A space agency's science group wants an astrometry satellite: a spacecraft that measures angles between stars from orbit. Air and the bending of instruments under gravity limit what they can do on the ground. They will order one, to be built within a year.

**What it has to do**
- Compare stars in two fields 58° apart, at the same moment, through an aperture of at least 250 mm.
- Stay in focus through a 5 K drift between corrections.
- Turn steadily, once in about two hours. No Sun, Earth or Moon light may reach the detectors.
- Observe for two years. Losing one detector or its electronics must not end the mission.
- Run a 295 W load at 28 V, including through eclipses of 72 minutes.
- Keep S-band contact in any attitude.

**The ride**
- The launcher holds it by a 937 mm clamp band with a 15° flank.
- Folded, it must fit a cylinder 3.5 m across and 3.5 m high above the separation plane. Below that plane there is 600 mm of depth inside the band and 250 mm outside it.
- Launch mass is at most 1,300 kg.
- Loads are 7 g lengthwise and 4.5 g sideways, with 20 g on single units. Nothing on the body may resonate below 35 Hz.
- The solid apogee motor is already ordered: MAGE 2, 500 kg loaded, 766 mm across, 1.55 m long. The satellite spins at 60 rpm while it burns, so the centre of mass must lie within 1 mm of the spin axis.

**Who builds it**
A spacecraft workshop used to sheet metal, machining and bonding. It cannot make carbon composite or iron-nickel parts, and for one satellite no mould or press tool will be made.

**Design reasoning**

**Two fields on one grid**

I start with the telescope, because everything else has to fit round it. Two separate telescopes are easy to lay out, but any tilt between them reads as an error in the 58°: 1 µm over 1,400 mm is already 0.15 arcseconds. So I use one telescope with a split mirror, each half turned 14.5° toward its own field. Both fields then share every later surface. The pupil is 290 mm and the focal length 1,400.

An all-mirror Schmidt suits this. Built straight, it needs 2,800 mm from the split mirror to the sphere, or about 3.07 m with mounts. Laid across the body, that takes nearly the whole 3.5 m cylinder, and platforms and walls would have to grow with it. A flat mirror therefore folds the beam upward by 29°, and the light returns through a hole in the flat to a slit grid. The split mirror stands 850 behind the spin axis and the flat 550 ahead of it.

The fold has a price. The split mirror stands 1,400 + 1,218 = 2,618 from the sphere, 182 short of its centre of curvature, and its aspheric figure must allow for that. Lengthening the box by 182 would push its tail from 1,004 to 1,186 behind the axis, through the back wall at 1,066. In front, the detector cover is already within 3 mm of the braces behind the shade's wall.

The telescope box is mostly 8 mm phenolic laminate, laser-cut, tenoned and bonded. It is half the weight of aluminium but expands about as much, near 20 ppm/K. This is the design's main weakness, and I return to it below.

**Keeping the grid in focus**

The grid rides in a steel barrel on two slotted membranes 0.6 thick, so it moves without sliding contact. A size 11 stepper drives an M5 × 0.5 screw through 4:1 gears, and a lever on flexing blades divides the motion by 79/18 = 4.4. One 15° step moves the grid 0.5/96/4.4 = 1.2 µm. Driving the barrel directly gives 5.2 µm, which would do, but the lever also divides the screw's errors.

A coil spring of 12 to 22 N keeps the thread on one flank. With about 8 N from blades and membranes, the screw needs 30 N at the worst end, against 60 N rated. It locks itself, so there is no brake.

Seven small units move filters, shutters and a prism that selects the detector chain. In each, a torque motor turns a shaft in two 625 bearings against a spiral spring of 5 to 10 N mm. A magnet holds the far stop with about 30 N mm. The motor gives 30, and 50 at its peak, so it wins in both directions and no power is needed at rest. Each detection chain has its own tube, photomultipliers and electronics.

**1.1 tonnes on a 937 mm ring**

The motor bolts straight to the launcher ring with twelve M8, so its 500 kg never enters the body. At 7 g each screw sees 500 × 7 × 9.81 / 12 = 2.9 kN. With the motor's centre about 0.42 m above its flange, 4.5 g sideways adds up to 500 × 4.5 × 9.81 × 0.42 × 2 / (12 × 0.447) = 3.5 kN. Together that is 6.4 kN, against a proof load of 21 in class 8.8. The ring is milled from plate in one piece, with separation face, flank and bore cut in one set-up.

The lower platform and its units stand on the ring too. A spun aluminium cone, 2 mm thick, carries what lies above them, but to be safe I size it for all the other 640 kg. With their centre taken 1.2 m up, 4.5 g sideways bends it with 34 kN m, or 31 MPa. Lengthwise load adds about 8. A shell of this radius can buckle near 60 MPa.

The two platforms are sandwiches: 25 mm honeycomb between 0.5 mm skins. Solid plate of equal stiffness would be 12.5 mm thick and add about 160 kg, which is all my mass margin. Six flanged webs tie cone, platforms and long walls together. Units stand on potted inserts, good for an estimated 2.4 kN against 1.5 under the computer at 20 g.

The telescope stands on three pairs of struts. At 4.5 g sideways a foot sees about 7.6 kN upright, and 7 g on some 145 kg adds 1.7 kN of push, so a strut carries up to 10 kN. A plain M5 in a clearance hole would slip, so eyes and lugs are reamed for 6.5 mm shoulder screws, which see 10,000/33 = 300 MPa in shear.

Above the platform, flanged sheet walls form a dark shade round the telescope, with a hood over its raised end. Two box beams under the hood stiffen it and the antenna mast. Rolled 0.5 mm tubes with vanes shield the two beams, and each mouth has a cover that opens in orbit.

**Power, and what opens once**

The base faces the Sun, but outside the ring it offers about 2.6 m², enough for some 160 W. Three hinged panels of 1,660 × 1,230 give 3 × 31 V × 4.1 A = 381 W. Motorised hinges would need spare windings and control for a single movement, so I use springs.

One hinge size serves panels, boom and covers. Its 2 mm wire spring gives 0.28 N m open and 0.74 with a panel folded. A panel has two of these and two dampers of 5 N m s/rad, so it moves at 3 to 9°/s and latches against a stop. Friction and cable stiffness must stay below 0.56 N m per panel, and below 0.28 for the boom. One hinge of each panel slides 2.5 mm either way, which covers about 95 K between panel and body.

**Turning it**

Hydrazine thrusters of 5 N spin the body up for the burn, and nitrogen jets of 0.02 N steer it quietly afterwards. The tanks are spun in pure titanium. At 210 bar the gas tanks need 14 mm walls: 21 × 163 / 28 = 122 MPa in the sphere, and an estimated 170 at the girth, half of what bursts it. They weigh about 23 kg each, and I accept that for halves that need no press tool. At 14 mm they must be spun hot and welded by electron beam, which a specialist has to try out first.

**Cables and assembly**

The harness circles the cone through a 170 mm hole in each web and climbs through lined ports to the payload. Panel and boom leads cross their hinges in slack loops. Each mechanism has its own fuse.

The bus is built first and its pipes welded and leak-tested before the side walls close. The telescope follows as one unit, then baffles, shade, covers, panels and boom. The motor goes in last, from below. A door in the telescope and screwed front plates leave access. A pleated wrap covers the ring on the ground and comes off before the clamp band goes on.

**Against the brief**

- Two fields 58° apart, 250 mm aperture: met, 290 mm across, with one half of it for each field.
- Focus through 5 K: missed. 1,400 × 20 ppm × 5 = 0.14 mm, against a focal depth of about ±0.02. The mechanism's ±1 mm can restore focus but not hold it. Before release, bought rods of fused silica must set the distance from sphere to grid instead of the box: 1,400 × 0.5 ppm × 5 = 0.004 mm, which leaves 0.016 for the mounts at both ends. The focal platform must then be free to follow them, which may cost stiffness at launch. The steel mirror pads also expand about 10 ppm/K more than the glass. Over 30 K that is 0.01 mm at a pad's end, across a 0.1 mm glue line, and those bonds need testing first.
- Steady turn in two hours, and stray light: to be tested.
- Two years' observing: to be tested; it depends on gas use.
- One detector or its electronics lost: missed. There are two of each, but if one inverter fed both, its loss would end the mission. A second unit would add 3.5 kg to place and balance, so I split the payload's 60 W instead: the inverter is ordered as two separate converters of 30 W in one case of 3.5 kg, each with its own fused feed and its own detection box. The remote terminal that takes the data of both is a duplicated one, as the computer is. The prism that switches between the detectors and the drive board are still single; whether observing can go on if either fails has to be worked out.
- 295 W at 28 V: met when new, 381 W with the base square to the Sun; leaning 39° would leave 296, and nothing for charging. How far the cells fade in two years is to be tested. A 72-minute eclipse takes 354 of the batteries' 560 Wh. One battery alone would not last.
- S-band in any attitude: to be tested, with one antenna on top and one on the boom.
- Clamp band: met, with a 15° flank on the 945 mm lip that a 937 band grips.
- Envelope: met. With its cable, the folded boom antenna reaches about 1.58 m from the axis. The height is 3.15 m, with 530 mm used inside the band and 185 outside.
- Mass: met, 1,140 kg of 1,300. Even with 40 kg of hydrazine and nitrogen counted on top, it is 1,180.
- Launch loads: to be tested. The sections worked out above hold, but the detector cover must not strike the braces 3 mm in front of it.
- 35 Hz: missed. A folded panel is held only at its hinges and tip, 1.69 m apart. With about 5,200 N m² and 4.9 kg/m it resonates at 1.57/1.69² × √(5,200/4.9) = 18 Hz. Two more pin pullers must hold each panel near the upper platform. For hood and mast I estimate 40, to be tested.
- Apogee motor: met. Its 766 mm fit through the ring's 864 and inside the cone's 836, and its dome through the 750 hole above, with its top 150 mm above the upper platform and its nozzle below the ring. At 60 rpm the tip of the folded antenna, 1.5 m out, is pulled with 6 g; its boom and pin must still be worked out for that.
- Centre of mass within 1 mm: to be tested on the balancing machine. Six weights should bring it to 0.6. Folded, the body spins about its least axis, so thrusters must damp its wobble.
- Workshop: no carbon composite, iron-nickel, mould or press tool is called for; the gas tanks are the open point.
- Within a year: not shown; it takes a dated plan with delivery times for mirrors, detectors and tanks.

The blankets are single 0.5 mm polyester films. They insulate poorly, so heater power is also to be tested. The model still lacks the silica rods, the freed focal platform and the panels' extra pin pullers.

design.py (build123d, millimetres) builds the pieces and their assembly, and ends with product, the parts list, where each made piece names the folder of its shop programs. Its other words: bodies: what moves as one, the first standing still; joins: how the copies of a body hold; joints: a tree, each at 0 in the pose drawn; flexible: thin and springy; stops: copies that meet at the end of a range; loops: pins that close a linkage; couples: gears, screws, belts and cables; springs: their two ends; cables: drawn only; order: each copy with the way it comes from, and how far; show: about six seconds of the product at work; stands: false if it is held, hung or bolted down; mounted: what a wall, door or bench holds; spins: how it spins; bends: pressed aside as the other moves; yearly: how many are made in a year; spec: the ratings, loads, sizes and flows of such a product; drives: what moves each axis; balances: it walks, flies, swims or balances. Part 1 of 6:

FILE: design.py
"""Satellite frame: Z is the spin axis, from the outer face of the lower platform toward the payload;
X halves the angle between the two viewing directions. A wall's own frame has x across, y along Z and z outward."""

import math
from collections import defaultdict
from contextlib import contextmanager
from functools import cache
from itertools import count

from build123d import *


def sin(degrees):
    return math.sin(math.radians(degrees))


def cos(degrees):
    return math.cos(math.radians(degrees))


def tan(degrees):
    return math.tan(math.radians(degrees))


def polar(radius, degrees):
    return radius * cos(degrees), radius * sin(degrees)


def circle_of(radius, number, first=0):
    return [polar(radius, first + 360 * k / number) for k in range(number)]


def both(*values):
    return [sign * v for v in values for sign in (-1, 1)]


def grid(xs, ys):
    return [(x, y) for x in xs for y in ys]


def turn(point, degrees):
    return point[0] * cos(degrees) - point[1] * sin(degrees), point[0] * sin(degrees) + point[1] * cos(degrees)


def half_side(own, other):
    """Half the length of a side of the hexagon, from its own and its neighbours' distances to Z."""
    return (other - own / 2) / sin(60)


# ---- Pose
AXIS_HEIGHT, ROLL = 2708, 13

# ---- Threads: pitch, clearance hole, and the standard heads (across, high, key)
PITCH = {2.5: 0.45, 3: 0.5, 4: 0.7, 5: 0.8, 6: 1, 8: 1.25}
CLEAR = {2.5: 2.9, 3: 3.4, 4: 4.5, 5: 5.5, 6: 6.6, 8: 9}
CAP_HEAD = {2.5: (4.5, 2.5, 2), 3: (5.5, 3, 2.5), 4: (7, 4, 3), 5: (8.5, 5, 4), 6: (10, 6, 5), 8: (13, 8, 6)}
BUTTON_HEAD = {3: (5.7, 1.65, 2), 4: (7.6, 2.2, 2.5), 5: (9.5, 2.75, 3)}
NUT, WASHER = {4: (7, 3.2), 5: (8, 4.7)}, (10, 5.3, 1)  # M5 washer: outside, bore, thick
SHOULDER, SHOULDER_HEAD, SHOULDER_PLAY = (6.5, 12, 9.5), (10, 4.5, 3), 0.03  # ISO 7379 shoulder screw: across, long, length of its M5 thread; head; f9 in H7
SET_SCREW, CLINCH, GROMMET_LIP = (4, 8, 2), (5.4, 7.9, 2), (1.5, 1.5)  # M4 set screw: across, long, key; M4 clinch nut: shank, body, high
BOND, PASTE = 0.1, 1  # play of a bonded round seat; gap all round a spun or rolled seat, which is filled with epoxy paste
# Every screw and nut is locked with adhesive, and pins, knuckles, gears and bearings run on dry molybdenum disulphide
LEAD_IN, TIGHT, BEARING_FIT = 0.5, 0.02, 0.005  # chamfer; interference of dowels and of bearing seats

# ---- Body
WIDE, NARROW = 920, 1066  # from Z to the long and the short walls
WIDE_BAYS, NARROW_BAYS, BACK = (0, 120, 240), (60, 180, 300), 180
BUS_TOP, SHADE_TOP = 750, 1730
SKIN, DECK_CORE, SIDE_CORE = 0.5, 25, 15
DECK, SIDE = DECK_CORE + 2 * SKIN, SIDE_CORE + 2 * SKIN
DECK_WIDE, DECK_NARROW = WIDE - SIDE, NARROW - SIDE
BAR = 15  # depth of the platforms' edge bars
FILM = 0.5
INSERT_D, RING_FERRULE_D, SHORT_INSERT = 12, 14, 10
SPOOL, POTTING_D = (20, 2), 34  # flanges of a platform's insert, and its potting: 2.4 kN in the core, against 1.5 under the computer at 20 g
HARD_POINT = (120, 100)  # solid block under each foot of the telescope: 10 kN in the core, against 7.6 at 4.5 g sideways
SEAM_BAR = (40, 1.5)  # box section on which the skins of neighbouring sectors meet: wide, wall
SEAMS = {"Lower": (465, DECK_NARROW - BAR), "Front": (377, DECK_WIDE - BAR), "Back": (377, DECK_NARROW - BAR)}  # from, to
BUTTON_D, BUTTON_STEM, BUTTON_H = 22, 18, 3

# ---- Launcher ring (937 clamp-band interface, 15 degree flank) and thrust cone
RING_H, RING_FLANGE, RING_R, RING_WEB, RING_LIP = 120, 12, (432, 488), (462, 466), (472.5, 5)
RING_KEY, RING_LEAD_IN = (10, 3), 1  # slot for the adapter's key: wide, deep; chamfer of the bore, which centres the ring on the adapter's spigot
CONE_T, CONE_R, CONE_BEND, DECK_HOLE = 2, (418, 452), 6, (463, 375)
RING_BOLTS, CONE_BOLTS, MOTOR_BOLTS = circle_of(479, 24, 7.5), circle_of(393, 12, 15), circle_of(447, 12, 15)
CONE_RING = (393, 30, 10)  # mean radius, width, thickness
RING_PROFILE = [(RING_R[0], -CONE_T), (RING_R[1], -CONE_T), (RING_R[1], -CONE_T - RING_FLANGE), (RING_WEB[1], -CONE_T - RING_FLANGE),
                (RING_WEB[1], RING_LIP[1] - RING_H + (RING_LIP[0] - RING_WEB[1]) * tan(15)), (RING_LIP[0], RING_LIP[1] - RING_H), (RING_LIP[0], -RING_H),
                (RING_WEB[0] + RING_LEAD_IN, -RING_H), (RING_WEB[0], RING_LEAD_IN - RING_H), (RING_WEB[0], -CONE_T - RING_FLANGE), (RING_R[0], -CONE_T - RING_FLANGE)]
WEB_T, WEB_R, WEB_FLANGE, WEB_HOLE, WEB_HOLE_AT = 2, (490, 1010), 27, 170, (640, 570)  # shear webs
WEB_OFF, WEB_CLEAR, WEB_CONE_ROW, WEB_WALL_ROW = 16, 10, (75, 225, 375, 525, 675), (55, 385, 500, 615)  # from a web to its screws; their heights

# ---- Apogee motor, MAGE 2
MOTOR_R, MOTOR_BARREL, MOTOR_DOME, MOTOR_FLANGE, NOZZLE_END, NOZZLE_R, THROAT_R = 383, (170, 620), 250, 460, -650, 240, 45
IGNITER_Z = MOTOR_BARREL[1] + MOTOR_DOME + 15

# ---- Screw rows along the edge bars, as distances from the middle of a wall
HINGE_FEET, WING_HINGES, BOOM_HINGE, BRACKET_FEET = 42, both(560), 200, 40
WIDE_ROW = both(180) + [t + s for t in WING_HINGES for s in both(HINGE_FEET)]
NARROW_ROW = both(BOOM_HINGE - HINGE_FEET, BOOM_HINGE + HINGE_FEET)
SHIELDS_AT, SENSOR_AT = both(615), 460
BASE_ROW = [t + s for t in (0, SENSOR_AT, -SENSOR_AT, *SHIELDS_AT) for s in both(BRACKET_FEET)]
WIDE_SHADE_ROW, NARROW_SHADE_ROW = both(BRACKET_FEET, SHIELDS_AT[1] - BRACKET_FEET), both(60, 330)
ROW_HEIGHTS = (DECK / 2, BUS_TOP - DECK / 2)

# ---- Equipment
BOX_AT, BOX_FEET, BOX_SIZE, BOX_BASE = (730, 155), grid((-130, 0, 130), both(110)), (280, 200), 4
SERVICE_AT, SERVICE_FEET, SERVICE_SIZE = ((790, 200), (-800, 330)), grid(both(60), both(105)), (140, 190)
TRIM, TRIM_HOLES, TRIM_AT = (170, 60, 20), both(65), 750  # balance weight; its place along the roof beams
TRIM_SEATS = [(120, 665, 265), (240, 795, -45)]  # on spare inserts of the lower platform: bay, x, y
DECK_PORTS, DECK_PORT_D = ((665, 62), (-620, 200)), 70
TANK_R, TANK_BAND, TANK_Z, TANK_WALLS, TANK_BOSS, TANK_NECK = 170, 15, 260, (2, 14), 20, 14  # 170 MPa at the girth, half of what bursts it
BACKING, BACKING_ARC, TANK_HEATER = (1.5, 20), 358, (0.3, 80, 150)  # split ring behind the gas tanks' girth weld; thick, wide, height
FUEL_BAR, GAS_BAR = 22, 210
SKIRT_T, SKIRT_HOLE, SKIRT_BEND = 1, 260, 6
JET_AT, JET_FEET, JET_PORT = (965, -60), 50, 36  # thrusters stand on the base here, in each short bay
TANK_AT = (750, 200)  # in the short bays; here 32 kg of hydrazine and 8.3 of nitrogen balance each other about Z
JETS_AT = [JET_AT, (JET_AT[0], 340)]  # two clusters turn the body either way about all three axes
BRANCHES = [("Fuel", 60, 1, JET_AT), ("Gas", BACK, -1, JETS_AT[0]), ("Gas", BACK, 1, JETS_AT[1]), ("Fuel", 300, -1, JET_AT)]  # tank, its bay and side, what it feeds
VALVE, VALVE_FEET, VALVE_OUTLET = (44, 86, 40), both(75), 50  # latch valve with filter and pressure transducer
STUB_D, STUB_TOP, FEED_TOP, TAPE_T, TAPE_CLEAR = 9, DECK + 70, 160, 1, 25  # every weld stub ends in the open, above the platform; line heaters
PIPE_D, PIPE_WALL, PIPE_BEND, PIPE_SOCKET, PIPE_TOP, LINER_T = 6, 0.6, 24, 10, 530, 2
PIPE_SEAT = PIPE_D + BOND

# ---- Fittings on the base
BRACKET_T, THRUSTER_STAND, THRUSTER_INLET, THRUSTER_HOLE, THRUSTER_FEET = 3, (130, 200, 100), 50, 38, both(30)
SPIN_JET_AT = 17  # the tangential thrusters, beyond the flange
SHIELD_T, SHIELD = 2, (115, 190, 32)  # wide, long, foot
SENSOR_H, SENSOR_LEADS, LEAD_HOLE = (60, 190), ((872, 0), (872, SENSOR_AT)), 10
PADS_AT, PAD_D, PAD_H = circle_of(560, 4, 81), 70, 8
GOLD_T, GOLD_PLEATS = 1, 56
BAND_R, BAND_T, BAND_W, BAND_AT = 485, 1, 30, 105
GOLD_ROWS = [(FILM, 501, 5), (55, 497, 10), (100, BAND_R, 0), (140, BAND_R, 0), (220, 476, 26), (330, 455, 38), (440, 432, 42), (550, 408, 40), (650, 384, 32)]  # depth, radius, crease
TAB_W, TAB_L, TAB_SLOPE, TAB_PAIRS, TAB_FIRST, TAB_SPREAD = 20, 110, 5, 7, -100, 7

# ---- Blankets, buttons and radiators, in each wall's frame
WIDE_RADIATOR, WIDE_RADIATORS_AT = (210, 280), grid(both(575), (215,))
NARROW_RADIATOR, NARROW_RADIATOR_AT, TILE = (520, 480), (0, 310), 40
EARTH_SENSOR, EARTH_SENSOR_AT, UMBILICAL, UMBILICAL_AT = (130, 90, 70), (-215, 680), (150, 110, 50), (200, 865)
WALL_UNIT_FEET = both(45)
BASE_BUTTONS = [(560, -470), (830, -370), (700, -50), (815, 10), (860, -580), (490, 540), (420, 690)]
WIDE_BUTTONS = grid(both(340, 580), (660,))
NARROW_BUTTONS = [(-420, 36), (-110, 36), (-20, 36), (105, 36), (420, 36), (-300, 600), (-335, 650), (-65, 650), (80, 650), (190, 595)]
BRACE_FOOT, BRACE_HEAD, MEMBER = (545, 780), 1690, 70
WIDE_SHADE_BUTTONS = [(s * BRACE_FOOT[0] * (BRACE_HEAD - y) / (BRACE_HEAD - BRACE_FOOT[1]), y) for s in (-1, 1) for y in (820, 995, 1170, 1340, 1510, 1590)] \
    + grid(both(660), (825, 1175, 1525)) + grid((-255, 0, 255), (1710,)) + grid(both(200), (1670,))
FILM_BUTTONS = [(s * t, y) for s in (-1, 1) for t, y in ((545, 920), (585, 1185), (135, 1590))]
UMBILICAL_BUTTONS, RADIATOR_STRIP, RADIATOR_STRIP_AT = grid((0,), both(38)), (16, 260, 1), (690, 220)
BACK_SHADE_BUTTONS = grid(both(395), (810, 1250, 1700))
MOUTH_BUTTONS = grid((-415,), (810, 965, 1355, 1700)) + grid((-340, 75, 350), (785,)) \
    + [(85, 975), (-110, 1080), (-200, 1195), (-230, 1350), (-160, 1510), (-40, 1620), (85, 1680)]

# ---- Shade
FRAME_T, FRAME_LIP, FRAME_LAP, FRAME_HALF_LIP = 2, 38, 40, (610, 390)
LAP_SCREWS, ROOF_ROWS, ROOF_EDGE = grid(both(680), (900, 1090, 1400, 1620)), (both(200, 575), both(300)), 22
SHADE_FOOT, FOOT_ROWS, FOOT_ROW_AT = (30, 3), (both(120, 340, 520), both(130, 280)), BUS_TOP + 18  # angle on the platform, to which a wall is screwed from outside
BRACE, BACK_BRACE_FOOT = (25, 15, 1.5, 920), 380  # tube behind each diagonal: wide, deep, wall, long; it buckles at 3 kN, against 0.3 for each g
ROOF_BEAM, ROOF_BEAM_AT, BEAM_END, BEAM_ROWS = (28, 70, 1.5), 424, (40, 40, 0.2), (1670, 1692)  # under the hood's sides: wide, high, wall; its end block: high, bonded length, glue line
BEAM_X, BEAM_SCREWS = (FRAME_LIP + 2 - NARROW, WIDE - FRAME_LIP - 2), grid(both(ROOF_BEAM_AT), BEAM_ROWS)  # in the two other long walls these holes vent the shade
ROOF_SPLICE, ROOF_BUTTONS, SLOPE_BUTTONS = (40, 515, 875), [(720, 120), (720, 560), (300, 760), (-150, 880), (-150, 540), (-640, 580)], grid(both(220), both(300))
ROOF_T, HOOD_T, HOOD_RIB, HOOD_RIBS = 1, 1.5, (40, 3, 560), both(35)
HOOD_AT, HOOD_HALF, HOOD_FLAT, HOOD_SLOPE, HOOD_H, HOOD_LIP = -235, 450, 295, 55, 645, 25
HOOD_RUN = HOOD_H / tan(HOOD_SLOPE)
HOOD_BUTTONS = grid(both(75), (570,)) + grid(both(440), (375,))
MAST_D, MAST_WALL, MAST_H, MAST_SOCKET, GROUND_D, TOP_ANTENNA = 50, 1.5, 520, 30, 150, (95, 130)

# ---- Spring hinge: Y is its axis, X points away from the wall, Z along the wall toward the folded side
HINGE_OFF, FORK_BASE, FORK_GAP, FORK_CHEEK, FORK_HALF, FORK_SPAN = 25, 6, 25, 8, 50, (-20, 16)
KNUCKLE_R, KNUCKLE_IN, SIDE_PLAY, CAM_R = 12, 13, 0.2, 15
PIN_D, PIN_PLAY, TANG_PLAY, PIN_HEAD, CLIP = 8, 0.15, 0.06, (12, 2), (6, 12, 0.7)  # a pin may lean 2 mrad; the two forks are lined up on one bar before their screws are tightened
FLOAT = 2.5  # one hinge of each solar panel slides so far either way: 95 K between panel and body
LEAF_Z, LEAF_END, LEAF_HOLES, ROOT = (-16, -10), 38, both(17), 18
COIL_R, COIL_WIRE, COIL_H, COIL_TURNS, COIL_LEG, COIL_PRELOAD = 9, 2, 20, 9, 16, 55  # 0.28 N m open, 0.9 at most folded
LEG_SEAT = (17, 4)  # wide, deep: the spring's leg stays on it wherever coil and leaf slide, and the cam passes it
LATCH_T, LATCH_W, LATCH_L, LATCH_HOLES, LATCH_SEAT = 0.8, 10, 62, (47, 57), 24  # its tip is set with a 0.1 feeler
TANG, PIN_FLAT, DAMPER_L, DAMPER_BORE, DAMPER_SCREWS = (6, 8), (0.6, 6), 20, 16, grid((-8.5,), both(7))  # the damper keeps the latch-up under 5 N m
LATCH_Y = (KNUCKLE_IN + FORK_GAP) / 2
OPENING = {"wing": 90, "boom": 123, "cover": 100}
LUG_EYE, LUG_HALF, PULLER, PULLER_FEET, PULLER_CHARGE, PULLER_LEAD = (23, 8), 5, (40, 24, 26), (8, 32), 22, 88
SWITCH, SWITCH_AT = (8, 16, 4.7), (-8, -12.5)  # 1 beside the open leaf's heel

# ---- Solar panels
WING_L, WING_W, WING_SKIN, WING_CORE, WING_BAR, WING_EDGE = 1660, 1230, 0.3, 20, 20, (10, 1.5)
WING_T, WING_Z = WING_CORE + 2 * WING_SKIN, -LEAF_Z[1]
CELL_T, STRING, STRING_GAP, CELL_MARGIN, BUSBAR_AT, BUSBAR_W, BUSBAR_SPUR, RETURN_MARGIN = 0.5, 20, 1.5, 15, 210, 10, 280, 30
DIODE_W, ROOT_ROWS = 4, 5  # strip of blocking diodes; rows that one string of the root field winds through
WING_HOLES = [t + s for t in WING_HINGES for s in LEAF_HOLES]

# ---- Antenna boom
BOOM_D, BOOM_WALL, BOOM_Z, BOOM_ROOT, BOOM_SOCKET, BOOM_L, BOOM_LUG_AT, BOOM_LUG_T = 25, 1.5, -32, (22, 70), 26, 680, 600, 12
BOOM_CLIPS, BOOM_CLIP_T, COAX_OFF, COAX_EYE = (135, 280, 480), 12, 17, 5.5  # the cable runs beside the boom, through their eyes
HUB_D, HUB_T, HUB_BOSS, HUB_SOCKET = 120, 12, (60, 56), 12
RODS_AT, ROD_D, ROD_L, ROD_WALL, FEED_D, FEED_L = circle_of(46, 4, 20), 16, 350, 1, 20, 440
CAP_H, CAP_SPIGOT, CAP_HOLES = 2, 8, (2, 6)  # a vent in the rods, the cable in the feed

# ---- Telescope
OPTIC_Z, COMBINER_X, FOCAL, BASIC_ANGLE, FOLD, PUPIL = 1320, -850, 1400, 58, 29, 290
FOLD_X = COMBINER_X + FOCAL
MIRRORS = {"combiner": (325.6, 100), "flat": (356, 60), "sphere": (393, 66)}  # blanks: across, thick
FLAT_HOLE, RIM_FLAT = (104, 124), 4
MIRROR_PAD, GLUE_LINE, PAD_AT, PAD_ANGLES = (70, 50, 14.2), 0.1, 30, (0, 120, 240)  # 3
PAD_SCREWS, PAD_PINS, PAD_PIN_D = grid(both(9, 27), (-17, 0, 17)), [(-18, -8.5), (18, 8.5)], 3  # dowels for expanding pins
FLEX_HEAD, FLEX_BLADE, FLEX_FOOT, FLEX_L, FLEX_HOLES = 6, (24, 2), (40, 10, 10), 54, both(12)
MIRROR_FRAME_T, FIXING_R, SHIM_T, BULKHEAD_T, RECESS = 12, 250, 2, 10, 30
BOX_HALF, BOX_H, BOX_T, INNER_BAFFLE_T, PUPIL_X, PUPIL_TOP = 250, 290, 8, 0.7, -100, 170
TENON, BULKHEAD_TENONS, FLOOR_TENONS, TOP_TENONS = 60, both(160), (-1400, -950, -500, -80), (-1230, -780, -330, 70)  # they locate the plates in the sides
HOIST_POINTS, FRAME_PINS, PIN_HOLE = [(-1400, 240), (-130, 0)], [turn((FIXING_R - 6, 22), a) for a in PAD_ANGLES[1:]], 4  # inserts for a sling, in each side; dowels of the mirror frames
BAFFLE_BLOCK, PUPIL_BLOCKS, SEPARATOR_BLOCK = (25, 2, 60), (-220, 120), 205  # angle (leg, wall, length) and its places
DOOR, DOOR_AT, DOOR_T, DOOR_LAP = (500, 300), 600, 2, 25
DOOR_SCREWS = grid(both(DOOR[0] / 2 + 14), both(DOOR[1] / 2 + 14))
HEATER = (150, 70, 0.3)
LOW_HEATERS, HIGH_HEATERS = grid(range(-1380, -179, 200), (-240,)), grid(range(-1050, -249, 200), (225,))

# ---- External baffles and struts
BAFFLE_R, BAFFLE_T, BAFFLE_JOINT, BAFFLE_GAP, BAFFLE_BAND, BAFFLE_FLANGE = 213, 0.5, 1100, 18, 40, 35
BAFFLE_SKEW = 60 - BASIC_ANGLE / 2  # between the beam and the short wall's normal
VANES_AT, VANE_T, VANE_HOLE, COLLAR_AT, COLLAR_T, COLLAR_W = (980, 1200, 1400, 1590), 1, 330, 1480, 8, 20
PLATE_R, PLATE_T, PLATE_SIZE, MOUTH, END_BOND, PLATE_LEADS = 1085, 6, (350, 315), (187, 160), 0.15, (-302, 255)
MOUTH_FLANGE, MOUTH_FLANGE_T, SLEEVE_L = ((250, 214), (206, 178)), 3, 25  # half axes outside and inside: the shade wall passes over it
MOUTH_SCREWS = [(s * 230 * cos(a), 196 * sin(a)) for s in (-1, 1) for a in both(8, 50)]
PLATE_VENTS = grid(both(205), both(60))
COVER_HINGE, COVER_HINGES, COVER_L, COVER_HALF, COVER_EDGE, COVER_CORE = 235, both(60), 445, 268, 110, 9  # the cover is centred on its mouth and only as long as its labyrinth needs
COVER_TURN = 25  # of the hinge line about the mouth, away from the beam
COVER_BUTTONS = grid((150,), both(70, 165)) + grid((265,), both(215)) + grid((395,), both(110)) + [(285, 0)]
HOOP_T, PLATE_HOOP, COVER_HOOP = 1, (195, 22), (203, 15)  # labyrinth: radius, height
STRUT_D, STRUT_WALL, EYE_D, EYE_T, EYE_FLAT, END_L, END_SPIGOT = 30, 1.5, 18, 6, 20, 45, 20
FOOT, FOOT_HOLES, FOOT_LUG, EYE_H, EYE_X, SADDLE_OUT = (64, 52, 6), both(18), (50, 8, 34), 24, 15, 14
AXIS_H = OPTIC_Z - BUS_TOP
COLLAR_EYE = BAFFLE_R + COLLAR_W + 12
BIPODS = {"outer": (430, AXIS_H), "inner": (250, AXIS_H), "cross": (200, AXIS_H - COLLAR_EYE), "short": (130, AXIS_H - BOX_H - EYE_H)}  # half spread, height
OUTER_AT, INNER_AT, TELESCOPE_LEGS, LEG_TURN, TELESCOPE_TAIL = 900, 1400, (470, 220), 45, -967  # the tail stands under the combiner's bulkhead

# ---- Focal plane: z runs on along the beam from the platform's face, x up the platform
BENCH_AT, BENCH_T, BENCH_X, BENCH_HALF, BENCH_HOLE = 170, 8, (-255, BOX_H), 485, 100
GRID_Z = 12
SPHERE_AT = FOCAL - BENCH_AT - GRID_Z
CLEAT, CLEAT_Y, CLEAT_X, CLEAT_HOLES = (25, 6), 15, (-230, 210), (-215, 195)
CLEAT_SCREWS, CLEAT_PINS = (-140, -10, 120), (-190, 170)  # into the side; dowels of the platform
LOW_BEAM, HIGH_BEAM, MAIN_X = 42, 112, -140  # star mapper and main beams
STAND, STANDS_Y, STAND_BORE, STAND_FEET, FLANGE_SCREWS = (70, 146, 8), (90, 222), 44, both(25), 27
RELAY_BORE, LENS_D, LENS_SEAT, COLLIMATOR_AT = 34, 38, 15, 55
LENSES = {"Collimator": (55.9, 10, 83), "Front relay lens": (LENS_D, 4, 260), "Rear relay lens": (LENS_D, 10, 31), "Mapper lens": (LENS_D, 8, 52)}  # across, thick, radius; 2.9 micrometres an arcsecond on the cathode
TUBE, DEFLECTION, FOCUS_COIL, COIL_BORE, TUBE_Y = (45, 190, 18), (72, 77, 36), (100, 150), 72, 255  # dissector: across, long, set back
SADDLES_Y, SADDLE_W = (295, 380), 120
SPLITTER, SPLITTER_Y, PMT, PMT_SEAT = 60, 290, (40, 150), 10
SUPPLY, SUPPLY_FEET, SUPPLIES_AT = (45, 70, 30), both(28), [(-55, 400), (70, 440), (140, 215)]
STAR_SOURCE, STAR_SOURCE_AT, STAR_LENS_AT = (30, 30, 36), 78, 42
BENCH_PORTS, BENCH_PORT_D = [(-75, 455), (-205, 335)], 30
DETECTION_AT, DETECTION, DETECTION_FEET = (80, 395), (230, 150, 70), grid(both(125), both(60))
SHROUD_T, SHROUD_H, SHROUD_X, SHROUD_EAVE, SHROUD_LIP, SHROUD_SCREWS = 1, 178, (-232, 213), (95, 30), 20, both(380)

# ---- Two-position unit: z out of its stand toward the paddle, x toward the beam
UNIT_FLANGE, UNIT_L, UNIT_CAP, UNIT_SPIGOT, CAP_SCREWS = (64, 6), 38, 3, 5, grid(both(19.5), (0,))
B625, B623, B6800 = (5, 16, 5, 8.5), (3, 10, 4, 5.2), (10, 19, 5, 13.2)  # bore, outside, width, inner ring
SEAT_625, SEAT_6800 = B625[1] - BEARING_FIT, B6800[1] - BEARING_FIT  # the bearings have C4 clearance
SLIDING_SEAT, WAVE_H, WAVE_W = 0.02, 0.8, 1.2  # one bearing of each pair slides in its seat, and a wave washer pushes it with 15 N
GUARD, GUARD_POST = (43.5, 0.8), (4.5, 7.2)  # disc behind the spiral spring, and its spacers
STATOR, ROTOR, MOTOR_Z, LEAD_Z = (34, 19), (18, 8), (-26, -8), -29.5
FRONT_BEARING, PADDLE_Z, PADDLE_T, SHAFT_ENDS, SHAFT_FLAT = -1, 10, 2, (-47, 17), 1.6
PADDLE_HUB, PADDLE_TAIL, BLADE_D, FILTER_D, ARM_W = 23, 29, 44, 40, 12
STOP_R, STOP_ANGLES, STOP_D, CORE_R, CORE_D, CORE_END = 25, (120, 240), 3, 18, 8, 225
MAGNET_T, MAGNET_ANGLE = 4, CORE_END + 19  # it lies 6 beyond the core, and so pulls the paddle onto its stop with 30 N mm
WEIGHT, WEIGHT_FOOT, BALANCE = (20, 11), (14, 0.5), {"shutter": (19, 180, 1), "filter": (21, 157, 2), "prism": (21, 135, 1)}  # counterweights: radius, angle, number
SWING = {"shutter": 45, "filter": 45, "prism": 90}
SPIRAL, SPIRAL_Z, SPIRAL_TURNS, SPIRAL_HOOK, SPIRAL_KNEE, SPIRAL_PRELOAD = (0.2, 4), -44.5, (5, 6.5, 8, 9.5, 11, 12.5), 1.7, 1.5, 90  # 5 N mm at rest, 10 at most
PEDESTAL_H, PRISM, PRISM_SEAT = 72, 40, (20, 12, 8)

# ---- Refocus mechanism, in the focal plane's frame
MEMBRANE_T, BARREL_END = 0.6, 155
BARREL_Z = GRID_Z + MEMBRANE_T
BARREL_R, BARREL_FLANGE, BARREL_SCREWS = (37, 39), (46, 8), circle_of(41.5, 4, 45)
CAGE_R, CAGE_FLAT, CAGE_SCREWS = (56, 65), 60, circle_of(60.5, 4, 45)
WINDOW, BEAM_PORT, GRID_D, GRID_T, DIAGONAL, POST_D = (42, 27), 56, 60, 6, (70, 50, 10), 36
BLADE_T, BLADE_W, PIVOT_Z, LEVER_ARM, SPINDLE_Z, ANCHORS_Z = 0.8, 16, 115, 18, 36, (127, 137)
STRAP_T, STRAP_W, NOSE = 0.3, 8, (-4, 2)  # the spindle's blade, and the face of the lever that it is welded to
FOCUS_RANGE, LEVER_TIP, LEVER_LAP, ARM_T, CROTCH_D, CROTCH_Z = 1, 108, 8, 3, 5, SPINDLE_Z + 16
LEVER_RATIO = (PIVOT_Z - SPINDLE_Z) / LEVER_ARM
GEARBOX_X, GEARBOX_Z, GEARBOX_HALF, GEARBOX_FLOOR, LID_X = (101, 134), (4, 90), 32, 8, 142
CHEEK_Y, CHEEK_Z, CHEEK_SCREWS, WHEEL_X = (12, 20), (16, 88), (22, 80), 84
MODULE, TEETH, GEAR_X, LEAD, SPINDLE_X, SPINDLE_TIP = 0.5, (25, 100), (124, 129), 0.5, (68, 92, 160), 135  # 15 degree steps move the grid 1.2 micrometres
STEPPER_Z = SPINDLE_Z + MODULE * sum(TEETH) / 2
STEPPER, STEPPER_FEET, SWITCH_CAP = (27, 38), both(18), (26, 62)  # size 11
END_SWITCH, END_GAP, END_TRIPS, TAIL_D = (4, 25), 0.5, both(4), 4.2  # one sees the spring's seat leave, the other sees it come; set, then bonded
SPRING_SEAT, SPRING_PILOT, SEAT_TOP, CAP_RECESS = (12, 12), (7.5, 10), SPINDLE_X[2] + 2, 2
PRELOAD_SPRING = (10, 1, 10, 52)  # across, wire, coils, free: 12 to 22 N keep the thread on one flank and the nut on one bearing
PRELOAD_L = LID_X + SWITCH_CAP[1] - 6 + CAP_RECESS - SEAT_TOP
LID_SCREWS = grid(both(27), (GEARBOX_Z[0] + 5, GEARBOX_Z[1] - 5))

# ---- Mechanism drive box
CASE_H, CASE_WALL, CASE_LID, BOARD, BOARD_Z = 40, 3, 2, (126, 150, 1.6), 10
BOARD_SCREWS, CASE_SCREWS = grid(both(53), both(66)), grid(both(64), both(89))
CASE_NOTCHES, CASE_NOTCH, PLUG_H = both(24), (30, 16), 10
PLUGS = {name: (17 * k - 42.5, y) for y, row in ((-58, ("prism", "filter 1", "main shutter 1", "mapper shutter 1", "stepper", "end switches")),
                                                 (58, ("filter 2", "main shutter 2", "mapper shutter 2", "emergency 1", "emergency 2", "supply"))) for k, name in enumerate(row)}
PLUGS |= {"commands 1": (-28, 0), "commands 2": (28, 0), "spare supply": (42.5, 32)}
CASE_SOCKET = (2, 10)  # a socket in each notch: its flanges, and how far it stands out
SOCKETS, SOCKET = (-40, 0, 40), (14, 40, 10)  # on each bought unit's lid


# =============================================================== Features that many pieces share
CUT = Mode.SUBTRACT
UP = (Align.CENTER, Align.CENTER, Align.MIN)
ACROSS_Y = Plane.ZX  # its points are (z, x), and it looks along +Y
ACROSS_X = Plane.YZ  # its points are (y, z), and it looks along +X


def block(xs, ys, zs, mode=Mode.ADD):
    with Locations((min(xs), min(ys), min(zs))):
        Box(*(max(v) - min(v) for v in (xs, ys, zs)), align=Align.MIN, mode=mode)


def rods(d, z0, z1, points=((0, 0),), plane=Plane.XY, mode=Mode.ADD):
    with Locations(*(plane.location * Pos(x, y, min(z0, z1)) for x, y in points)):
        Cylinder(d / 2, abs(z1 - z0), align=UP, mode=mode)


def holes(d, z0, z1, points=((0, 0),), plane=Plane.XY):
    rods(d, z0, z1, points, plane, CUT)


def tapped(d, face, floor, points=((0, 0),), plane=Plane.XY):
    """Blind threads, drilled three pitches deeper."""
    holes(d, face, floor, points, plane)
    holes(d - PITCH[d], floor, floor + math.copysign(3 * PITCH[d], floor - face), points, plane)


def polygon(points, mode=Mode.ADD):
    area = sum(a[0] * b[1] - b[0] * a[1] for a, b in zip(points, [*points[1:], points[0]]))
    return Polygon(*(points if area > 0 else points[::-1]), align=None, mode=mode)


def discs(d, points, mode=CUT):
    with Locations(*points):
        Circle(d / 2, mode=mode)


def windows(size, points, radius=5, mode=CUT):
    with Locations(*points):
        RectangleRounded(size[0], size[1], radius, mode=mode)


def corners_near(shape, points):
    return [shape.vertices().sort_by_distance((x, y, 0))[0] for x, y in points]


def revolved(profile, mode=Mode.ADD):
    """A turned body from its (radius, z) profile."""
    with BuildSketch(Plane.XZ) as half:
        polygon(profile)
    revolve(half.sketch, Axis.Z, mode=mode)


def sleeve(outside, inside, z0, z1, edge=LEAD_IN):
    """The profile of a bush with its outer edges chamfered."""
    r, R = inside / 2, outside / 2
    return [(r, z0), (R - edge, z0), (R, z0 + edge), (R, z1 - edge), (R - edge, z1), (r, z1)]


def setback(t, angle):
    """From the start of a bend (inside radius t) to the corner of the outer faces."""
    return 2 * t * tan(abs(angle) / 2)


def flange(a, b, t, *legs):
    """Bends on from the edge a to b of a sheet that lies left of it, on z = 0. Each leg is (angle, straight length); positive bends up."""
    along = (Vector(b) - Vector(a)).normalized()
    here, heading, sides = Vector(0, t / 2), 0, ([], [])
    for angle, length in legs:
        way = math.copysign(1, angle)
        centre = here + Vector(polar(1.5 * t, heading + 90 * way))
        for side, s in zip(sides, (1, -1)):
            arc = [centre + Vector(polar(1.5 * t - s * way * t / 2, heading - 90 * way + angle * k / 2)) for k in range(3)]
            side.append((*arc, arc[2] + Vector(polar(length, heading + angle))))
        heading += angle
        here = (sides[0][-1][3] + sides[1][-1][3]) / 2
    with BuildSketch(Plane(a, x_dir=(along.Y, -along.X, 0), z_dir=-along)) as cross:
        with BuildLine():
            for start, middle, end, tip in sides[0] + sides[1]:
                ThreePointArc(start, middle, end)
                Line(end, tip)
            Line(sides[0][0][0], sides[1][0][0])
            Line(sides[0][-1][3], sides[1][-1][3])
        make_face()
    extrude(cross.sketch, (Vector(b) - Vector(a)).length, dir=along)


def angle_section(leg, wall, x0, x1):
    with BuildSketch(ACROSS_X.offset(x0)) as section:
        polygon([(0, 0), (leg, 0), (leg, wall), (wall, wall), (wall, leg), (0, leg)])
    extrude(section.sketch, x1 - x0)


def tube(outside, wall, length):
    with BuildPart() as part:
        with BuildSketch():
            Circle(outside / 2)
            Circle(outside / 2 - wall, mode=CUT)
        extrude(amount=length)
    return part.part


def turned(profile):
    with BuildPart() as part:
        revolved(profile)
    return part.part


def spun(inside, t):
    """A spun shell of thickness t outside the mandrel line."""
    with BuildPart() as part:
        with BuildSketch(Plane.XZ):
            with BuildLine():
                add(inside)
                offset(amount=t, side=Side.RIGHT)
            make_face()
        revolve(axis=Axis.Z)
    return part.part


# =============================================================== Standard parts
@cache
def make_cap_screw(d, length):
    across, high, key = CAP_HEAD[d]
    with BuildPart() as part:
        revolved([(0, -length), (0.38 * d, -length), (d / 2, 0.12 * d - length), (d / 2, 0), (across / 2, 0), (across / 2, 0.9 * high), (0.45 * across, high), (0, high)])
        with BuildSketch(Plane.XY.offset(high)):
            RegularPolygon(key / 2, 6, major_radius=False)
        extrude(amount=-0.55 * high, mode=CUT)
    return part.part


@cache
def make_button_screw(d, length):
    across, high, key = BUTTON_HEAD[d]
    with BuildPart() as part:
        revolved([(0, -length), (0.38 * d, -length), (d / 2, 0.12 * d - length), (d / 2, 0), (across / 2, 0), (across / 2, 0.15 * high), (0.4 * across, 0.6 * high), (0.22 * across, high), (0, high)])
        with BuildSketch(Plane.XY.offset(high)):
            RegularPolygon(key / 2, 6, major_radius=False)
        extrude(amount=-0.6 * high, mode=CUT)
    return part.part


@cache
def make_shoulder_screw():
    (d, long, thread), (across, high, key) = SHOULDER, SHOULDER_HEAD
    r, tip = (d - SHOULDER_PLAY) / 2, -long - thread
    with BuildPart() as part:
        revolved([(0, tip), (2.5 - LEAD_IN, tip), (2.5, tip + LEAD_IN), (2.5, -long), (r - LEAD_IN, -long), (r, LEAD_IN - long), (r, 0), (across / 2, 0), (across / 2, high - LEAD_IN), (across / 2 - LEAD_IN, high), (0, high)])
        with BuildSketch(Plane.XY.offset(high)):
            RegularPolygon(key / 2, 6, major_radius=False)
        extrude(amount=-0.55 * high, mode=CUT)
    return part.part


@cache
def make_washer():
    return tube(WASHER[0], (WASHER[0] - WASHER[1]) / 2, WASHER[2])


@cache
def make_nut(d):
    with BuildPart() as part:
        with BuildSketch():
            RegularPolygon(NUT[d][0] / 2, 6, major_radius=False)
            Circle(d / 2, mode=CUT)
        extrude(amount=NUT[d][1])
    return part.part


@cache
def make_dowel(d, length):
    return turned(sleeve(d, 0, 0, length, d / 10))


@cache
def make_magnet():
    return turned(sleeve(CORE_D, 0, 0, MAGNET_T, 0.2))


@cache
def make_set_screw():
    d, length, key = SET_SCREW
    with BuildPart() as part:
        revolved(sleeve(d, 0, -length, 0))
        with BuildSketch():
            RegularPolygon(key / 2, 6, major_radius=False)
        extrude(amount=-key, mode=CUT)
    return part.part


@cache
def make_clinch_nut():
    shank, body, high = CLINCH
    return turned([(2, -0.9), (shank / 2, -0.9), (shank / 2, 0), (body / 2, 0), (body / 2, high), (2, high)])


@cache
def make_grommet(hole, wall):
    r, (lip, thick) = hole / 2, GROMMET_LIP
    return turned([(r - lip, -thick), (r + lip, -thick), (r + lip, 0), (r, 0), (r, wall), (r + lip, wall), (r + lip, wall + thick), (r - lip, wall + thick)])


@cache
def make_e_clip():
    with BuildPart() as part:
        with BuildSketch():
            Circle(CLIP[1] / 2)
            Circle(CLIP[0] / 2, mode=CUT)
            Rectangle(CLIP[1], 0.85 * CLIP[0], align=(Align.MIN, Align.CENTER), mode=CUT)
        extrude(amount=CLIP[2])
    return part.part


def ball_track(size, play):
    """The ring's face toward the other ring, from below."""
    r, wide = size[3] / 2 + play, size[2]
    low, high = 0.3 * wide + play, 0.7 * wide - play
    return [(r, 0), (r, low), (r - 0.5, low), (r - 0.5, high), (r, high), (r, wide)]


@cache
def make_inner_ring(size):
    r, wide = size[0] / 2, size[2]
    return turned([(r + 0.3, 0), *ball_track(size, 0), (r + 0.3, wide), (r, wide - 0.3), (r, 0.3)])


@cache
def make_outer_ring(size):
    return turned(sleeve(size[1], 0, 0, size[2], 0.3)[1:-1] + ball_track(size, 0.05)[::-1])


@cache
def make_bearing(size):
    return turned(sleeve(size[1], size[0], 0, size[2], 0.3))


# =============================================================== Bus: ring, cone, platforms, side panels
@cache
def make_launcher_ring():
    """Seamless, and machined all over."""
    with BuildPart() as part:
        revolved(RING_PROFILE)
        block(RING_R, both(RING_KEY[0] / 2), (-RING_H, RING_KEY[1] - RING_H), CUT)
        holes(6, -CONE_T - RING_FLANGE, 0, RING_BOLTS)
        holes(8, -CONE_T - RING_FLANGE, 0, MOTOR_BOLTS)
    return part.part


CONE_H = BUS_TOP - DECK - CONE_T


def cone_mandrel():
    """The cone stands on its upper flange."""
    return FilletPolyline((DECK_HOLE[1], 0), (CONE_R[0], 0), (CONE_R[1], CONE_H + CONE_T), (RING_R[1], CONE_H + CONE_T), radius=CONE_BEND, mode=Mode.PRIVATE)


CONE_LEAN = math.degrees(math.atan2(CONE_R[1] - CONE_R[0], CONE_H + CONE_T))
WEB_RAYS = [bay + s for bay in WIDE_BAYS for s in both(30)]


def cone_outside(z):
    return CONE_R[0] + (CONE_H - z) * tan(CONE_LEAN) + CONE_T / cos(CONE_LEAN)


def cone_seat(angle, z):
    """On the cone's outside, with z outward."""
    return Rot(0, 0, angle) * Pos(cone_outside(z), 0, z) * Rot(0, 90 - CONE_LEAN, 0)


CONE_PLACE = Pos(0, 0, CONE_H) * Rot(180, 0, 0)


@cache
def make_thrust_cone():
    shell = spun(cone_mandrel(), CONE_T)
    with BuildPart() as part:
        add(shell)
        holes(CLEAR[6], -CONE_T, 0, CONE_BOLTS)
        holes(CLEAR[6], CONE_H, CONE_H + CONE_T, RING_BOLTS)
        with Locations(*(CONE_PLACE.inverse() * cone_seat(angle, z) for angle, z in grid(WEB_RAYS, WEB_CONE_ROW))):
            Cylinder(CLEAR[4] / 2, 4 * CONE_T, mode=CUT)
    return part.part


@cache
def make_cone_ring():
    radius, width, thick = CONE_RING
    with BuildPart() as part:
        with BuildSketch():
            Circle(radius + width / 2)
            Circle(radius - width / 2, mode=CUT)
            discs(6, CONE_BOLTS)
        extrude(amount=thick)
    return part.part


def hexagon(wide, narrow):
    return [turn((wide, t), bay) for bay in WIDE_BAYS for t in both(half_side(wide, narrow))]


def third(wide, narrow):
    """The third of the hexagon round one long wall."""
    return [(0, 0), polar(narrow, -60), *hexagon(wide, narrow)[:2], polar(narrow, 60)]


def half(wide, narrow):
    return [(wide, 0), *hexagon(wide, narrow)[1:4], (-narrow, 0)]


def in_short_bays(points):
    """Points given for t > 0 in a short bay, in the two half bays of a third."""
    return [turn((x, -s * y), 60 * s) for s in (1, -1) for x, y in points]


JET_HOLES = [turn(p, angle) for p, angle in zip(JETS_AT, (60, -60))]
JET_INSERTS = [turn((x + s, y), angle) for (x, y), angle in zip(JETS_AT, (60, -60)) for s in both(JET_FEET)]
FILL_PORTS = in_short_bays([TANK_AT])
BOX_INSERTS = [(BOX_AT[0] + x, BOX_AT[1] + y) for x, y in BOX_FEET]
LONG_BAY_INSERTS = [(x, s * y) for x, y in BOX_INSERTS for s in (-1, 1)]
LOWER_INSERTS = {"front": LONG_BAY_INSERTS + in_short_bays(BOX_INSERTS) + JET_INSERTS[:2],
                 "rear": LONG_BAY_INSERTS + in_short_bays([(JET_AT[0], TANK_AT[1] + y) for y in VALVE_FEET]) + JET_INSERTS}
LOWER_PORTS = {"front": JET_HOLES[:1], "rear": JET_HOLES + FILL_PORTS}
BASE_SCREWS = grid((DECK_WIDE - BAR / 2,), BASE_ROW)


def seam_room(*angles):
    for angle in angles:
        Rectangle(2 * NARROW, SEAM_BAR[0], angle, align=(Align.MIN, Align.CENTER), mode=CUT)


def lower_deck(sector, thick, less):
    with BuildPart() as part:
        with BuildSketch():
            polygon(third(DECK_WIDE - less, DECK_NARROW - less))
            Circle(DECK_HOLE[0], mode=CUT)
            discs(RING_FERRULE_D + BOND, RING_BOLTS)
            discs(POTTING_D if less else INSERT_D + BOND, LOWER_INSERTS[sector])
            discs(JET_PORT, LOWER_PORTS[sector])
            discs(RING_FERRULE_D + BOND, SENSOR_LEADS)
            if less:
                seam_room(*both(60))
            else:
                discs(CLEAR[5], BASE_SCREWS)
        extrude(amount=thick)
    return part.part


@cache
def make_lower_skin():
    return lower_deck("front", SKIN, 0)


@cache
def make_lower_core():
    return lower_deck("front", DECK_CORE, BAR)


@cache
def make_rear_lower_skin():
    return lower_deck("rear", SKIN, 0)


@cache
def make_rear_lower_core():
    return lower_deck("rear", DECK_CORE, BAR)


def box_section(size, wall, x0, x1):
    with BuildPart() as part:
        with BuildSketch(ACROSS_X.offset(x0)):
            Rectangle(*size)
            Rectangle(size[0] - 2 * wall, size[1] - 2 * wall, mode=CUT)
        extrude(amount=x1 - x0)
    return part.part


def seam_bar(kind):
    return box_section((SEAM_BAR[0], DECK_CORE), SEAM_BAR[1], *SEAMS[kind])


@cache
def make_lower_seam_bar():
    return seam_bar("Lower")


@cache
def make_front_seam_bar():
    return seam_bar("Front")


@cache
def make_back_seam_bar():
    return seam_bar("Back")


def beam(s, off, side=1):
    """A point s along a viewing direction and off outboard of it."""
    x, y = turn((s, off), BASIC_ANGLE / 2)
    return COMBINER_X + x, side * y


def baffle_bipods(side):
    """Kind, middle and heading of each bipod; its struts lie left of that heading."""
    off, way = BAFFLE_R + SADDLE_OUT - FOOT_LUG[1] / 2, side * BASIC_ANGLE / 2
    return [("outer", beam(OUTER_AT, off, side), way + 90 - 90 * side), ("inner", beam(INNER_AT, -off, side), way + 90 + 90 * side), ("cross", beam(COLLAR_AT, 0, side), way - 90)]


TELESCOPE_BIPODS = [("short", TELESCOPE_LEGS, 180 - LEG_TURN), ("short", (TELESCOPE_LEGS[0], -TELESCOPE_LEGS[1]), LEG_TURN), ("short", (TELESCOPE_TAIL, 0), 90)]


def feet_of(bipods):
    """Place and heading of the feet that stand on the half platform at y > 0."""
    return [((x + dx, y + dy), heading) for kind, (x, y), heading in bipods for dx, dy in (polar(s, heading) for s in both(BIPODS[kind][0])) if y + dy > 0]


def foot_screws(feet):
    return [(x + dx, y + dy) for (x, y), heading in feet for dx, dy in (polar(s, heading + 90) for s in FOOT_HOLES)]


HARD_POINTS = feet_of(TELESCOPE_BIPODS)
UPPER_INSERTS = foot_screws(feet_of(baffle_bipods(1))) + [(x + dx, y + dy) for x, y in SERVICE_AT for dx, dy in SERVICE_FEET]
SHADE_SCREWS = [turn((r - BAR / 2, t), bay) for bays, r, row in ((WIDE_BAYS, DECK_WIDE, WIDE_SHADE_ROW), (NARROW_BAYS, DECK_NARROW, NARROW_SHADE_ROW)) for bay in bays for t in row]


def upper_deck(thick, less):
    with BuildPart() as part:
        with BuildSketch():
            polygon(half(DECK_WIDE - less, DECK_NARROW - less))
            Circle(DECK_HOLE[1], mode=CUT)
            discs(RING_FERRULE_D + BOND, CONE_BOLTS)
            discs(POTTING_D if less else INSERT_D + BOND, UPPER_INSERTS)
            discs(DECK_PORT_D, DECK_PORTS)
            if less:
                seam_room(0, BACK)
                with Locations(*(Location(middle, heading) for middle, heading in HARD_POINTS)):
                    Rectangle(HARD_POINT[0] + BOND, HARD_POINT[1] + BOND, mode=CUT)
            else:
                discs(CLEAR[5], SHADE_SCREWS + foot_screws(HARD_POINTS))
        extrude(amount=thick)
    return part.part


@cache
def make_upper_skin():
    return upper_deck(SKIN, 0)


@cache
def make_upper_core():
    return upper_deck(DECK_CORE, BAR)


def edge_bar(own, other, side_row, top_row):
    outer, inner = half_side(own, other), half_side(own - BAR, other - BAR)
    with BuildPart() as part:
        with BuildSketch():
            polygon([(BAR / 2, -outer), (BAR / 2, outer), (-BAR / 2, inner), (-BAR / 2, -inner)])
        extrude(amount=DECK_CORE / 2, both=True)
        holes(5, -BAR, BAR, grid(side_row, (0,)), ACROSS_X)
        holes(5, -DECK, DECK, grid((0,), top_row))
    return part.part


@cache
def make_long_edge_bar():
    return edge_bar(DECK_WIDE, DECK_NARROW, WIDE_ROW, BASE_ROW)


@cache
def make_short_edge_bar():
    return edge_bar(DECK_NARROW, DECK_WIDE, NARROW_ROW, NARROW_SHADE_ROW)


SPOOL_WAIST = [(SPOOL[0] / 2, SKIN), (SPOOL[0] / 2, SKIN + SPOOL[1]), (INSERT_D / 2, SKIN + SPOOL[1]), (INSERT_D / 2, DECK - SKIN - SPOOL[1]), (SPOOL[0] / 2, DECK - SKIN - SPOOL[1]), (SPOOL[0] / 2, DECK - SKIN)]


@cache
def make_insert():
    """A spool, whose flanges lie under the skins."""
    return turned([(2.5, 0), (INSERT_D / 2, 0), (INSERT_D / 2, SKIN), *SPOOL_WAIST, (INSERT_D / 2, DECK - SKIN), (INSERT_D / 2, DECK), (2.5, DECK)])


@cache
def make_potting():
    return turned([*SPOOL_WAIST, (POTTING_D / 2, DECK - SKIN), (POTTING_D / 2, SKIN)])


@cache
def make_hard_point():
    with BuildPart() as part:
        Box(*HARD_POINT, DECK_CORE)
        holes(5, -DECK, DECK, grid((0,), FOOT_HOLES))
    return part.part


@cache
def make_short_insert():
    return turned(sleeve(INSERT_D, 5, 0, SHORT_INSERT))


@cache
def make_ring_ferrule():
    return turned(sleeve(RING_FERRULE_D, CLEAR[6], 0, DECK))


@cache
def make_side_ferrule():
    return turned(sleeve(INSERT_D, CLEAR[5], 0, SIDE))


@cache
def make_port_liner():
    return turned(sleeve(DECK_PORT_D - BOND, DECK_PORT_D - 2 * LINER_T, 0, DECK))


@cache
def make_jet_port_liner():
    return turned(sleeve(JET_PORT - BOND, JET_PORT - 2 * LINER_T, 0, DECK))


PULLER_SCREWS = [LUG_HALF + 1 + x for x in PULLER_FEET]
BOOM_PULLER_AT = (BOOM_HINGE, WING_Z + BOOM_LUG_AT)
UNIT_FERRULES = [(t + s, EARTH_SENSOR_AT[1]) for t in both(EARTH_SENSOR_AT[0]) for s in (0, *WALL_UNIT_FEET)] + [(BOOM_PULLER_AT[0] + x, BOOM_PULLER_AT[1]) for x in PULLER_SCREWS]
WEB_CORNER = (DECK_WIDE + (WEB_OFF - WEB_T) * sin(30)) / cos(30)  # along its ray, where a web meets the long wall
WEB_FERRULES = grid(both(WEB_CORNER * sin(30) + (WEB_OFF - WEB_T) * cos(30) + WEB_OFF), WEB_WALL_ROW)

def side_layer(own, other, row, thick):
    with BuildPart() as part:
        with BuildSketch():
            Rectangle(2 * math.floor(half_side(own, other) - 6), BUS_TOP, align=(Align.CENTER, Align.MIN))  # the corner gaps pass the harness
            discs(INSERT_D + BOND, grid(row, ROW_HEIGHTS))
            discs(INSERT_D + BOND, UNIT_FERRULES if own == DECK_NARROW else WEB_FERRULES)
        extrude(amount=thick)
    return part.part


@cache
def make_wide_side_skin():
    return side_layer(DECK_WIDE, DECK_NARROW, WIDE_ROW, SKIN)


@cache
def make_wide_side_core():
    return side_layer(DECK_WIDE, DECK_NARROW, WIDE_ROW, SIDE_CORE)


@cache
def make_narrow_side_skin():
    return side_layer(DECK_NARROW, DECK_WIDE, NARROW_ROW, SKIN)


@cache
def make_narrow_side_core():
    return side_layer(DECK_NARROW, DECK_WIDE, NARROW_ROW, SIDE_CORE)


@cache
def make_shear_web():
    """Flanged all round: bonded to both platforms, screwed to the cone and to a long wall. It buckles at about 6.5 kN of shear, against 3.8 at 7 g."""
    back, wall_back = setback(WEB_T, 90), setback(WEB_T, 60)
    low, high, outer = DECK + back, BUS_TOP - DECK - back, WEB_CORNER - wall_back
    foot, head, first, last = ((cone_outside(z) + back / cos(CONE_LEAN), z) for z in (low, high, low + WEB_CLEAR, high - WEB_CLEAR))
    with BuildPart() as part:
        with BuildSketch():
            polygon([foot, (outer, low), (outer, high), head])
            discs(WEB_HOLE, [WEB_HOLE_AT])
        extrude(amount=WEB_T)
        flange((WEB_R[0], low), (WEB_R[1], low), WEB_T, (90, WEB_FLANGE - back))
        flange((WEB_R[1], high), (WEB_R[0], high), WEB_T, (90, WEB_FLANGE - back))
        flange(last, first, WEB_T, (90, WEB_FLANGE - back))
        flange((outer, low + WEB_CLEAR), (outer, high - WEB_CLEAR), WEB_T, (-60, WEB_FLANGE - wall_back))
        for z in WEB_CONE_ROW:
            holes(CLINCH[0], 0, WEB_T, plane=Plane((cone_outside(z), z, WEB_OFF), z_dir=(*polar(1, CONE_LEAN), 0)))
        holes(CLINCH[0], -WEB_T, 0, grid((WEB_OFF,), WEB_WALL_ROW), Plane((WEB_CORNER, 0, WEB_T), x_dir=(cos(60), 0, -sin(60)), z_dir=(sin(60), 0, cos(60))))
    return part.part


@cache
def make_left_shear_web():
    with BuildPart() as part:
        mirror(make_shear_web(), Plane.YZ)
    return part.part


# =============================================================== Propulsion
@cache
def make_apogee_motor():
    seat, (low, high), wall = -CONE_T - RING_FLANGE, MOTOR_BARREL, 5
    throat = low - MOTOR_DOME - 40
    with BuildPart() as part:
        with BuildSketch(Plane.XZ):
            with Locations((0, low), (0, high)):
                Ellipse(MOTOR_R, MOTOR_DOME)
            polygon([(0, low), (MOTOR_R, low), (MOTOR_R, high), (0, high)])
            split(bisect_by=Plane.YZ)
        revolve(axis=Axis.Z)
        revolved([(MOTOR_R - 2 * wall, low), (MOTOR_R - wall, low), (MOTOR_R - wall, seat), (MOTOR_FLANGE, seat), (MOTOR_FLANGE, seat - RING_FLANGE), (MOTOR_R - 2 * wall, seat - RING_FLANGE)])
        revolved([(THROAT_R, low - MOTOR_DOME + 30), (3 * THROAT_R, low - MOTOR_DOME + 30), (2 * THROAT_R, throat), (0.75 * NOZZLE_R, (throat + NOZZLE_END) / 2), (NOZZLE_R, NOZZLE_END),
                  (NOZZLE_R - wall, NOZZLE_END), (0.75 * NOZZLE_R - 2 * wall, (throat + NOZZLE_END) / 2), (THROAT_R, throat)])
        rods(2 * THROAT_R, IGNITER_Z - 25, IGNITER_Z + 15)  # igniter
        holes(CLEAR[8], seat - RING_FLANGE, seat, MOTOR_BOLTS)
    return part.part


def tank_mandrel(wall):
    r = TANK_R - wall
    with BuildLine(mode=Mode.PRIVATE) as line:
        start = math.degrees(math.asin(TANK_BOSS / 2 / r))
        CenterArc((0, r), r, start - 90, 90 - start)
        Line((r, r), (r, r + TANK_BAND))
    return line.wire()


def tank_half(wall):
    """Its rim is ground flat for an electron-beam weld through the whole wall, which is dressed flush."""
    r = TANK_R - wall
    with BuildPart() as part:
        with BuildSketch(Plane.XZ):
            with Locations((0, r)):
                Circle(TANK_R)
                Circle(r, mode=CUT)
            polygon([(TANK_BOSS / 2, -wall), (TANK_R, -wall), (TANK_R, r), (TANK_BOSS / 2, r)], Mode.INTERSECT)
            polygon([(r, r), (TANK_R, r), (TANK_R, r + TANK_BAND), (r, r + TANK_BAND)])
        revolve(axis=Axis.Z)
    return part.part


@cache
def make_fuel_tank_half():
    return tank_half(TANK_WALLS[0])


@cache
def make_gas_tank_half():
    return tank_half(TANK_WALLS[1])


@cache
def make_tank_boss():
    r, neck, bore, foot = (TANK_BOSS - BOND) / 2, STUB_D / 2, PIPE_D / 2 - 1, -max(TANK_WALLS)
    return turned([(bore, -2), (PIPE_SEAT / 2, -2), (PIPE_SEAT / 2, foot), (r - LEAD_IN, foot), (r, LEAD_IN + foot), (r, 1), (neck, 3), (neck, TANK_NECK - LEAD_IN), (neck - LEAD_IN, TANK_NECK), (PIPE_SEAT / 2, TANK_NECK),
                   (PIPE_SEAT / 2, TANK_NECK - PIPE_SOCKET), (bore, TANK_NECK - PIPE_SOCKET)])


@cache
def make_backing_ring():
    """Split, so that it closes by up to 1.7 to suit a spun bore. It centres the halves of a gas tank, and catches the beam behind their weld."""
    with BuildPart() as part:
        with BuildSketch(Plane.XZ):
            with Locations((TANK_R - TANK_WALLS[1] - BOND / 2, 0)):
                Rectangle(*BACKING, align=(Align.MAX, Align.MIN))
        revolve(axis=Axis.Z, revolution_arc=BACKING_ARC)
    return part.part


@cache
def make_fill_valve():
    """Its hexagon and capped coupling stand out of the base, where two spanners reach them."""
    base = TANK_Z - TANK_BAND - TANK_R - TANK_NECK + 2
    with BuildPart() as part:
        rods(PIPE_D, -PIPE_SOCKET, 25)
        rods(12, 25, base + 22)
        with BuildSketch(Plane.XY.offset(base)):
            RegularPolygon(7, 6, major_radius=False)
        extrude(amount=10)
    return part.part


def skirt_mandrel():
    r = TANK_R + PASTE
    return FilletPolyline((SKIRT_HOLE / 2, 0), (r, 0), (r, TANK_Z + TANK_BAND - DECK - SKIRT_T), radius=SKIRT_BEND, mode=Mode.PRIVATE)


@cache
def make_tank_skirt():
    return spun(skirt_mandrel(), SKIRT_T)


@cache
def make_tank_bond():
    return tube(2 * (TANK_R + PASTE), PASTE, 2 * TANK_BAND)


@cache
def make_tank_heater():
    return tube(2 * (TANK_R + PASTE + SKIRT_T + TANK_HEATER[0]), *TANK_HEATER[:2])


def arch(start, top, span):
    """Up from a socket, over along x, and down into a weld stub."""
    return [(0, 0, start - PIPE_SOCKET), (0, 0, top), (span, 0, top), (span, 0, STUB_TOP - PIPE_SOCKET)]


TANK_ROUTE = arch(TANK_Z + TANK_BAND + TANK_R + TANK_NECK, PIPE_TOP, JET_AT[0] - TANK_AT[0])
FEED_ROUTE = arch(STUB_TOP, FEED_TOP, TANK_AT[1] + JET_AT[1] - VALVE_OUTLET)
LONG_FEED_ROUTE = arch(STUB_TOP, FEED_TOP, TANK_AT[1] - JET_AT[1] - VALVE_OUTLET)
PICK_UP_ROUTE = [(0, 0, TANK_BAND + TANK_R - 2), (0, 0, 0), (TANK_R - TANK_WALLS[0] - 4, 0, 0)]  # to the outboard wall, where the spin holds the fuel


def pipe(route, outside=PIPE_D, wall=PIPE_WALL):
    with BuildPart() as part:
        with BuildLine() as path:
            FilletPolyline(*route, radius=PIPE_BEND)
        with BuildSketch(Plane(route[0])):
            Circle(outside / 2)
            Circle(outside / 2 - wall, mode=CUT)
        sweep(path=path.wire())
    return part.part


@cache
def make_fuel_pipe():
    return pipe(TANK_ROUTE)


@cache
def make_gas_pipe():
    return pipe(TANK_ROUTE)


@cache
def make_feed_pipe():
    return pipe(FEED_ROUTE)


@cache
def make_long_feed_pipe():
    return pipe(LONG_FEED_ROUTE)
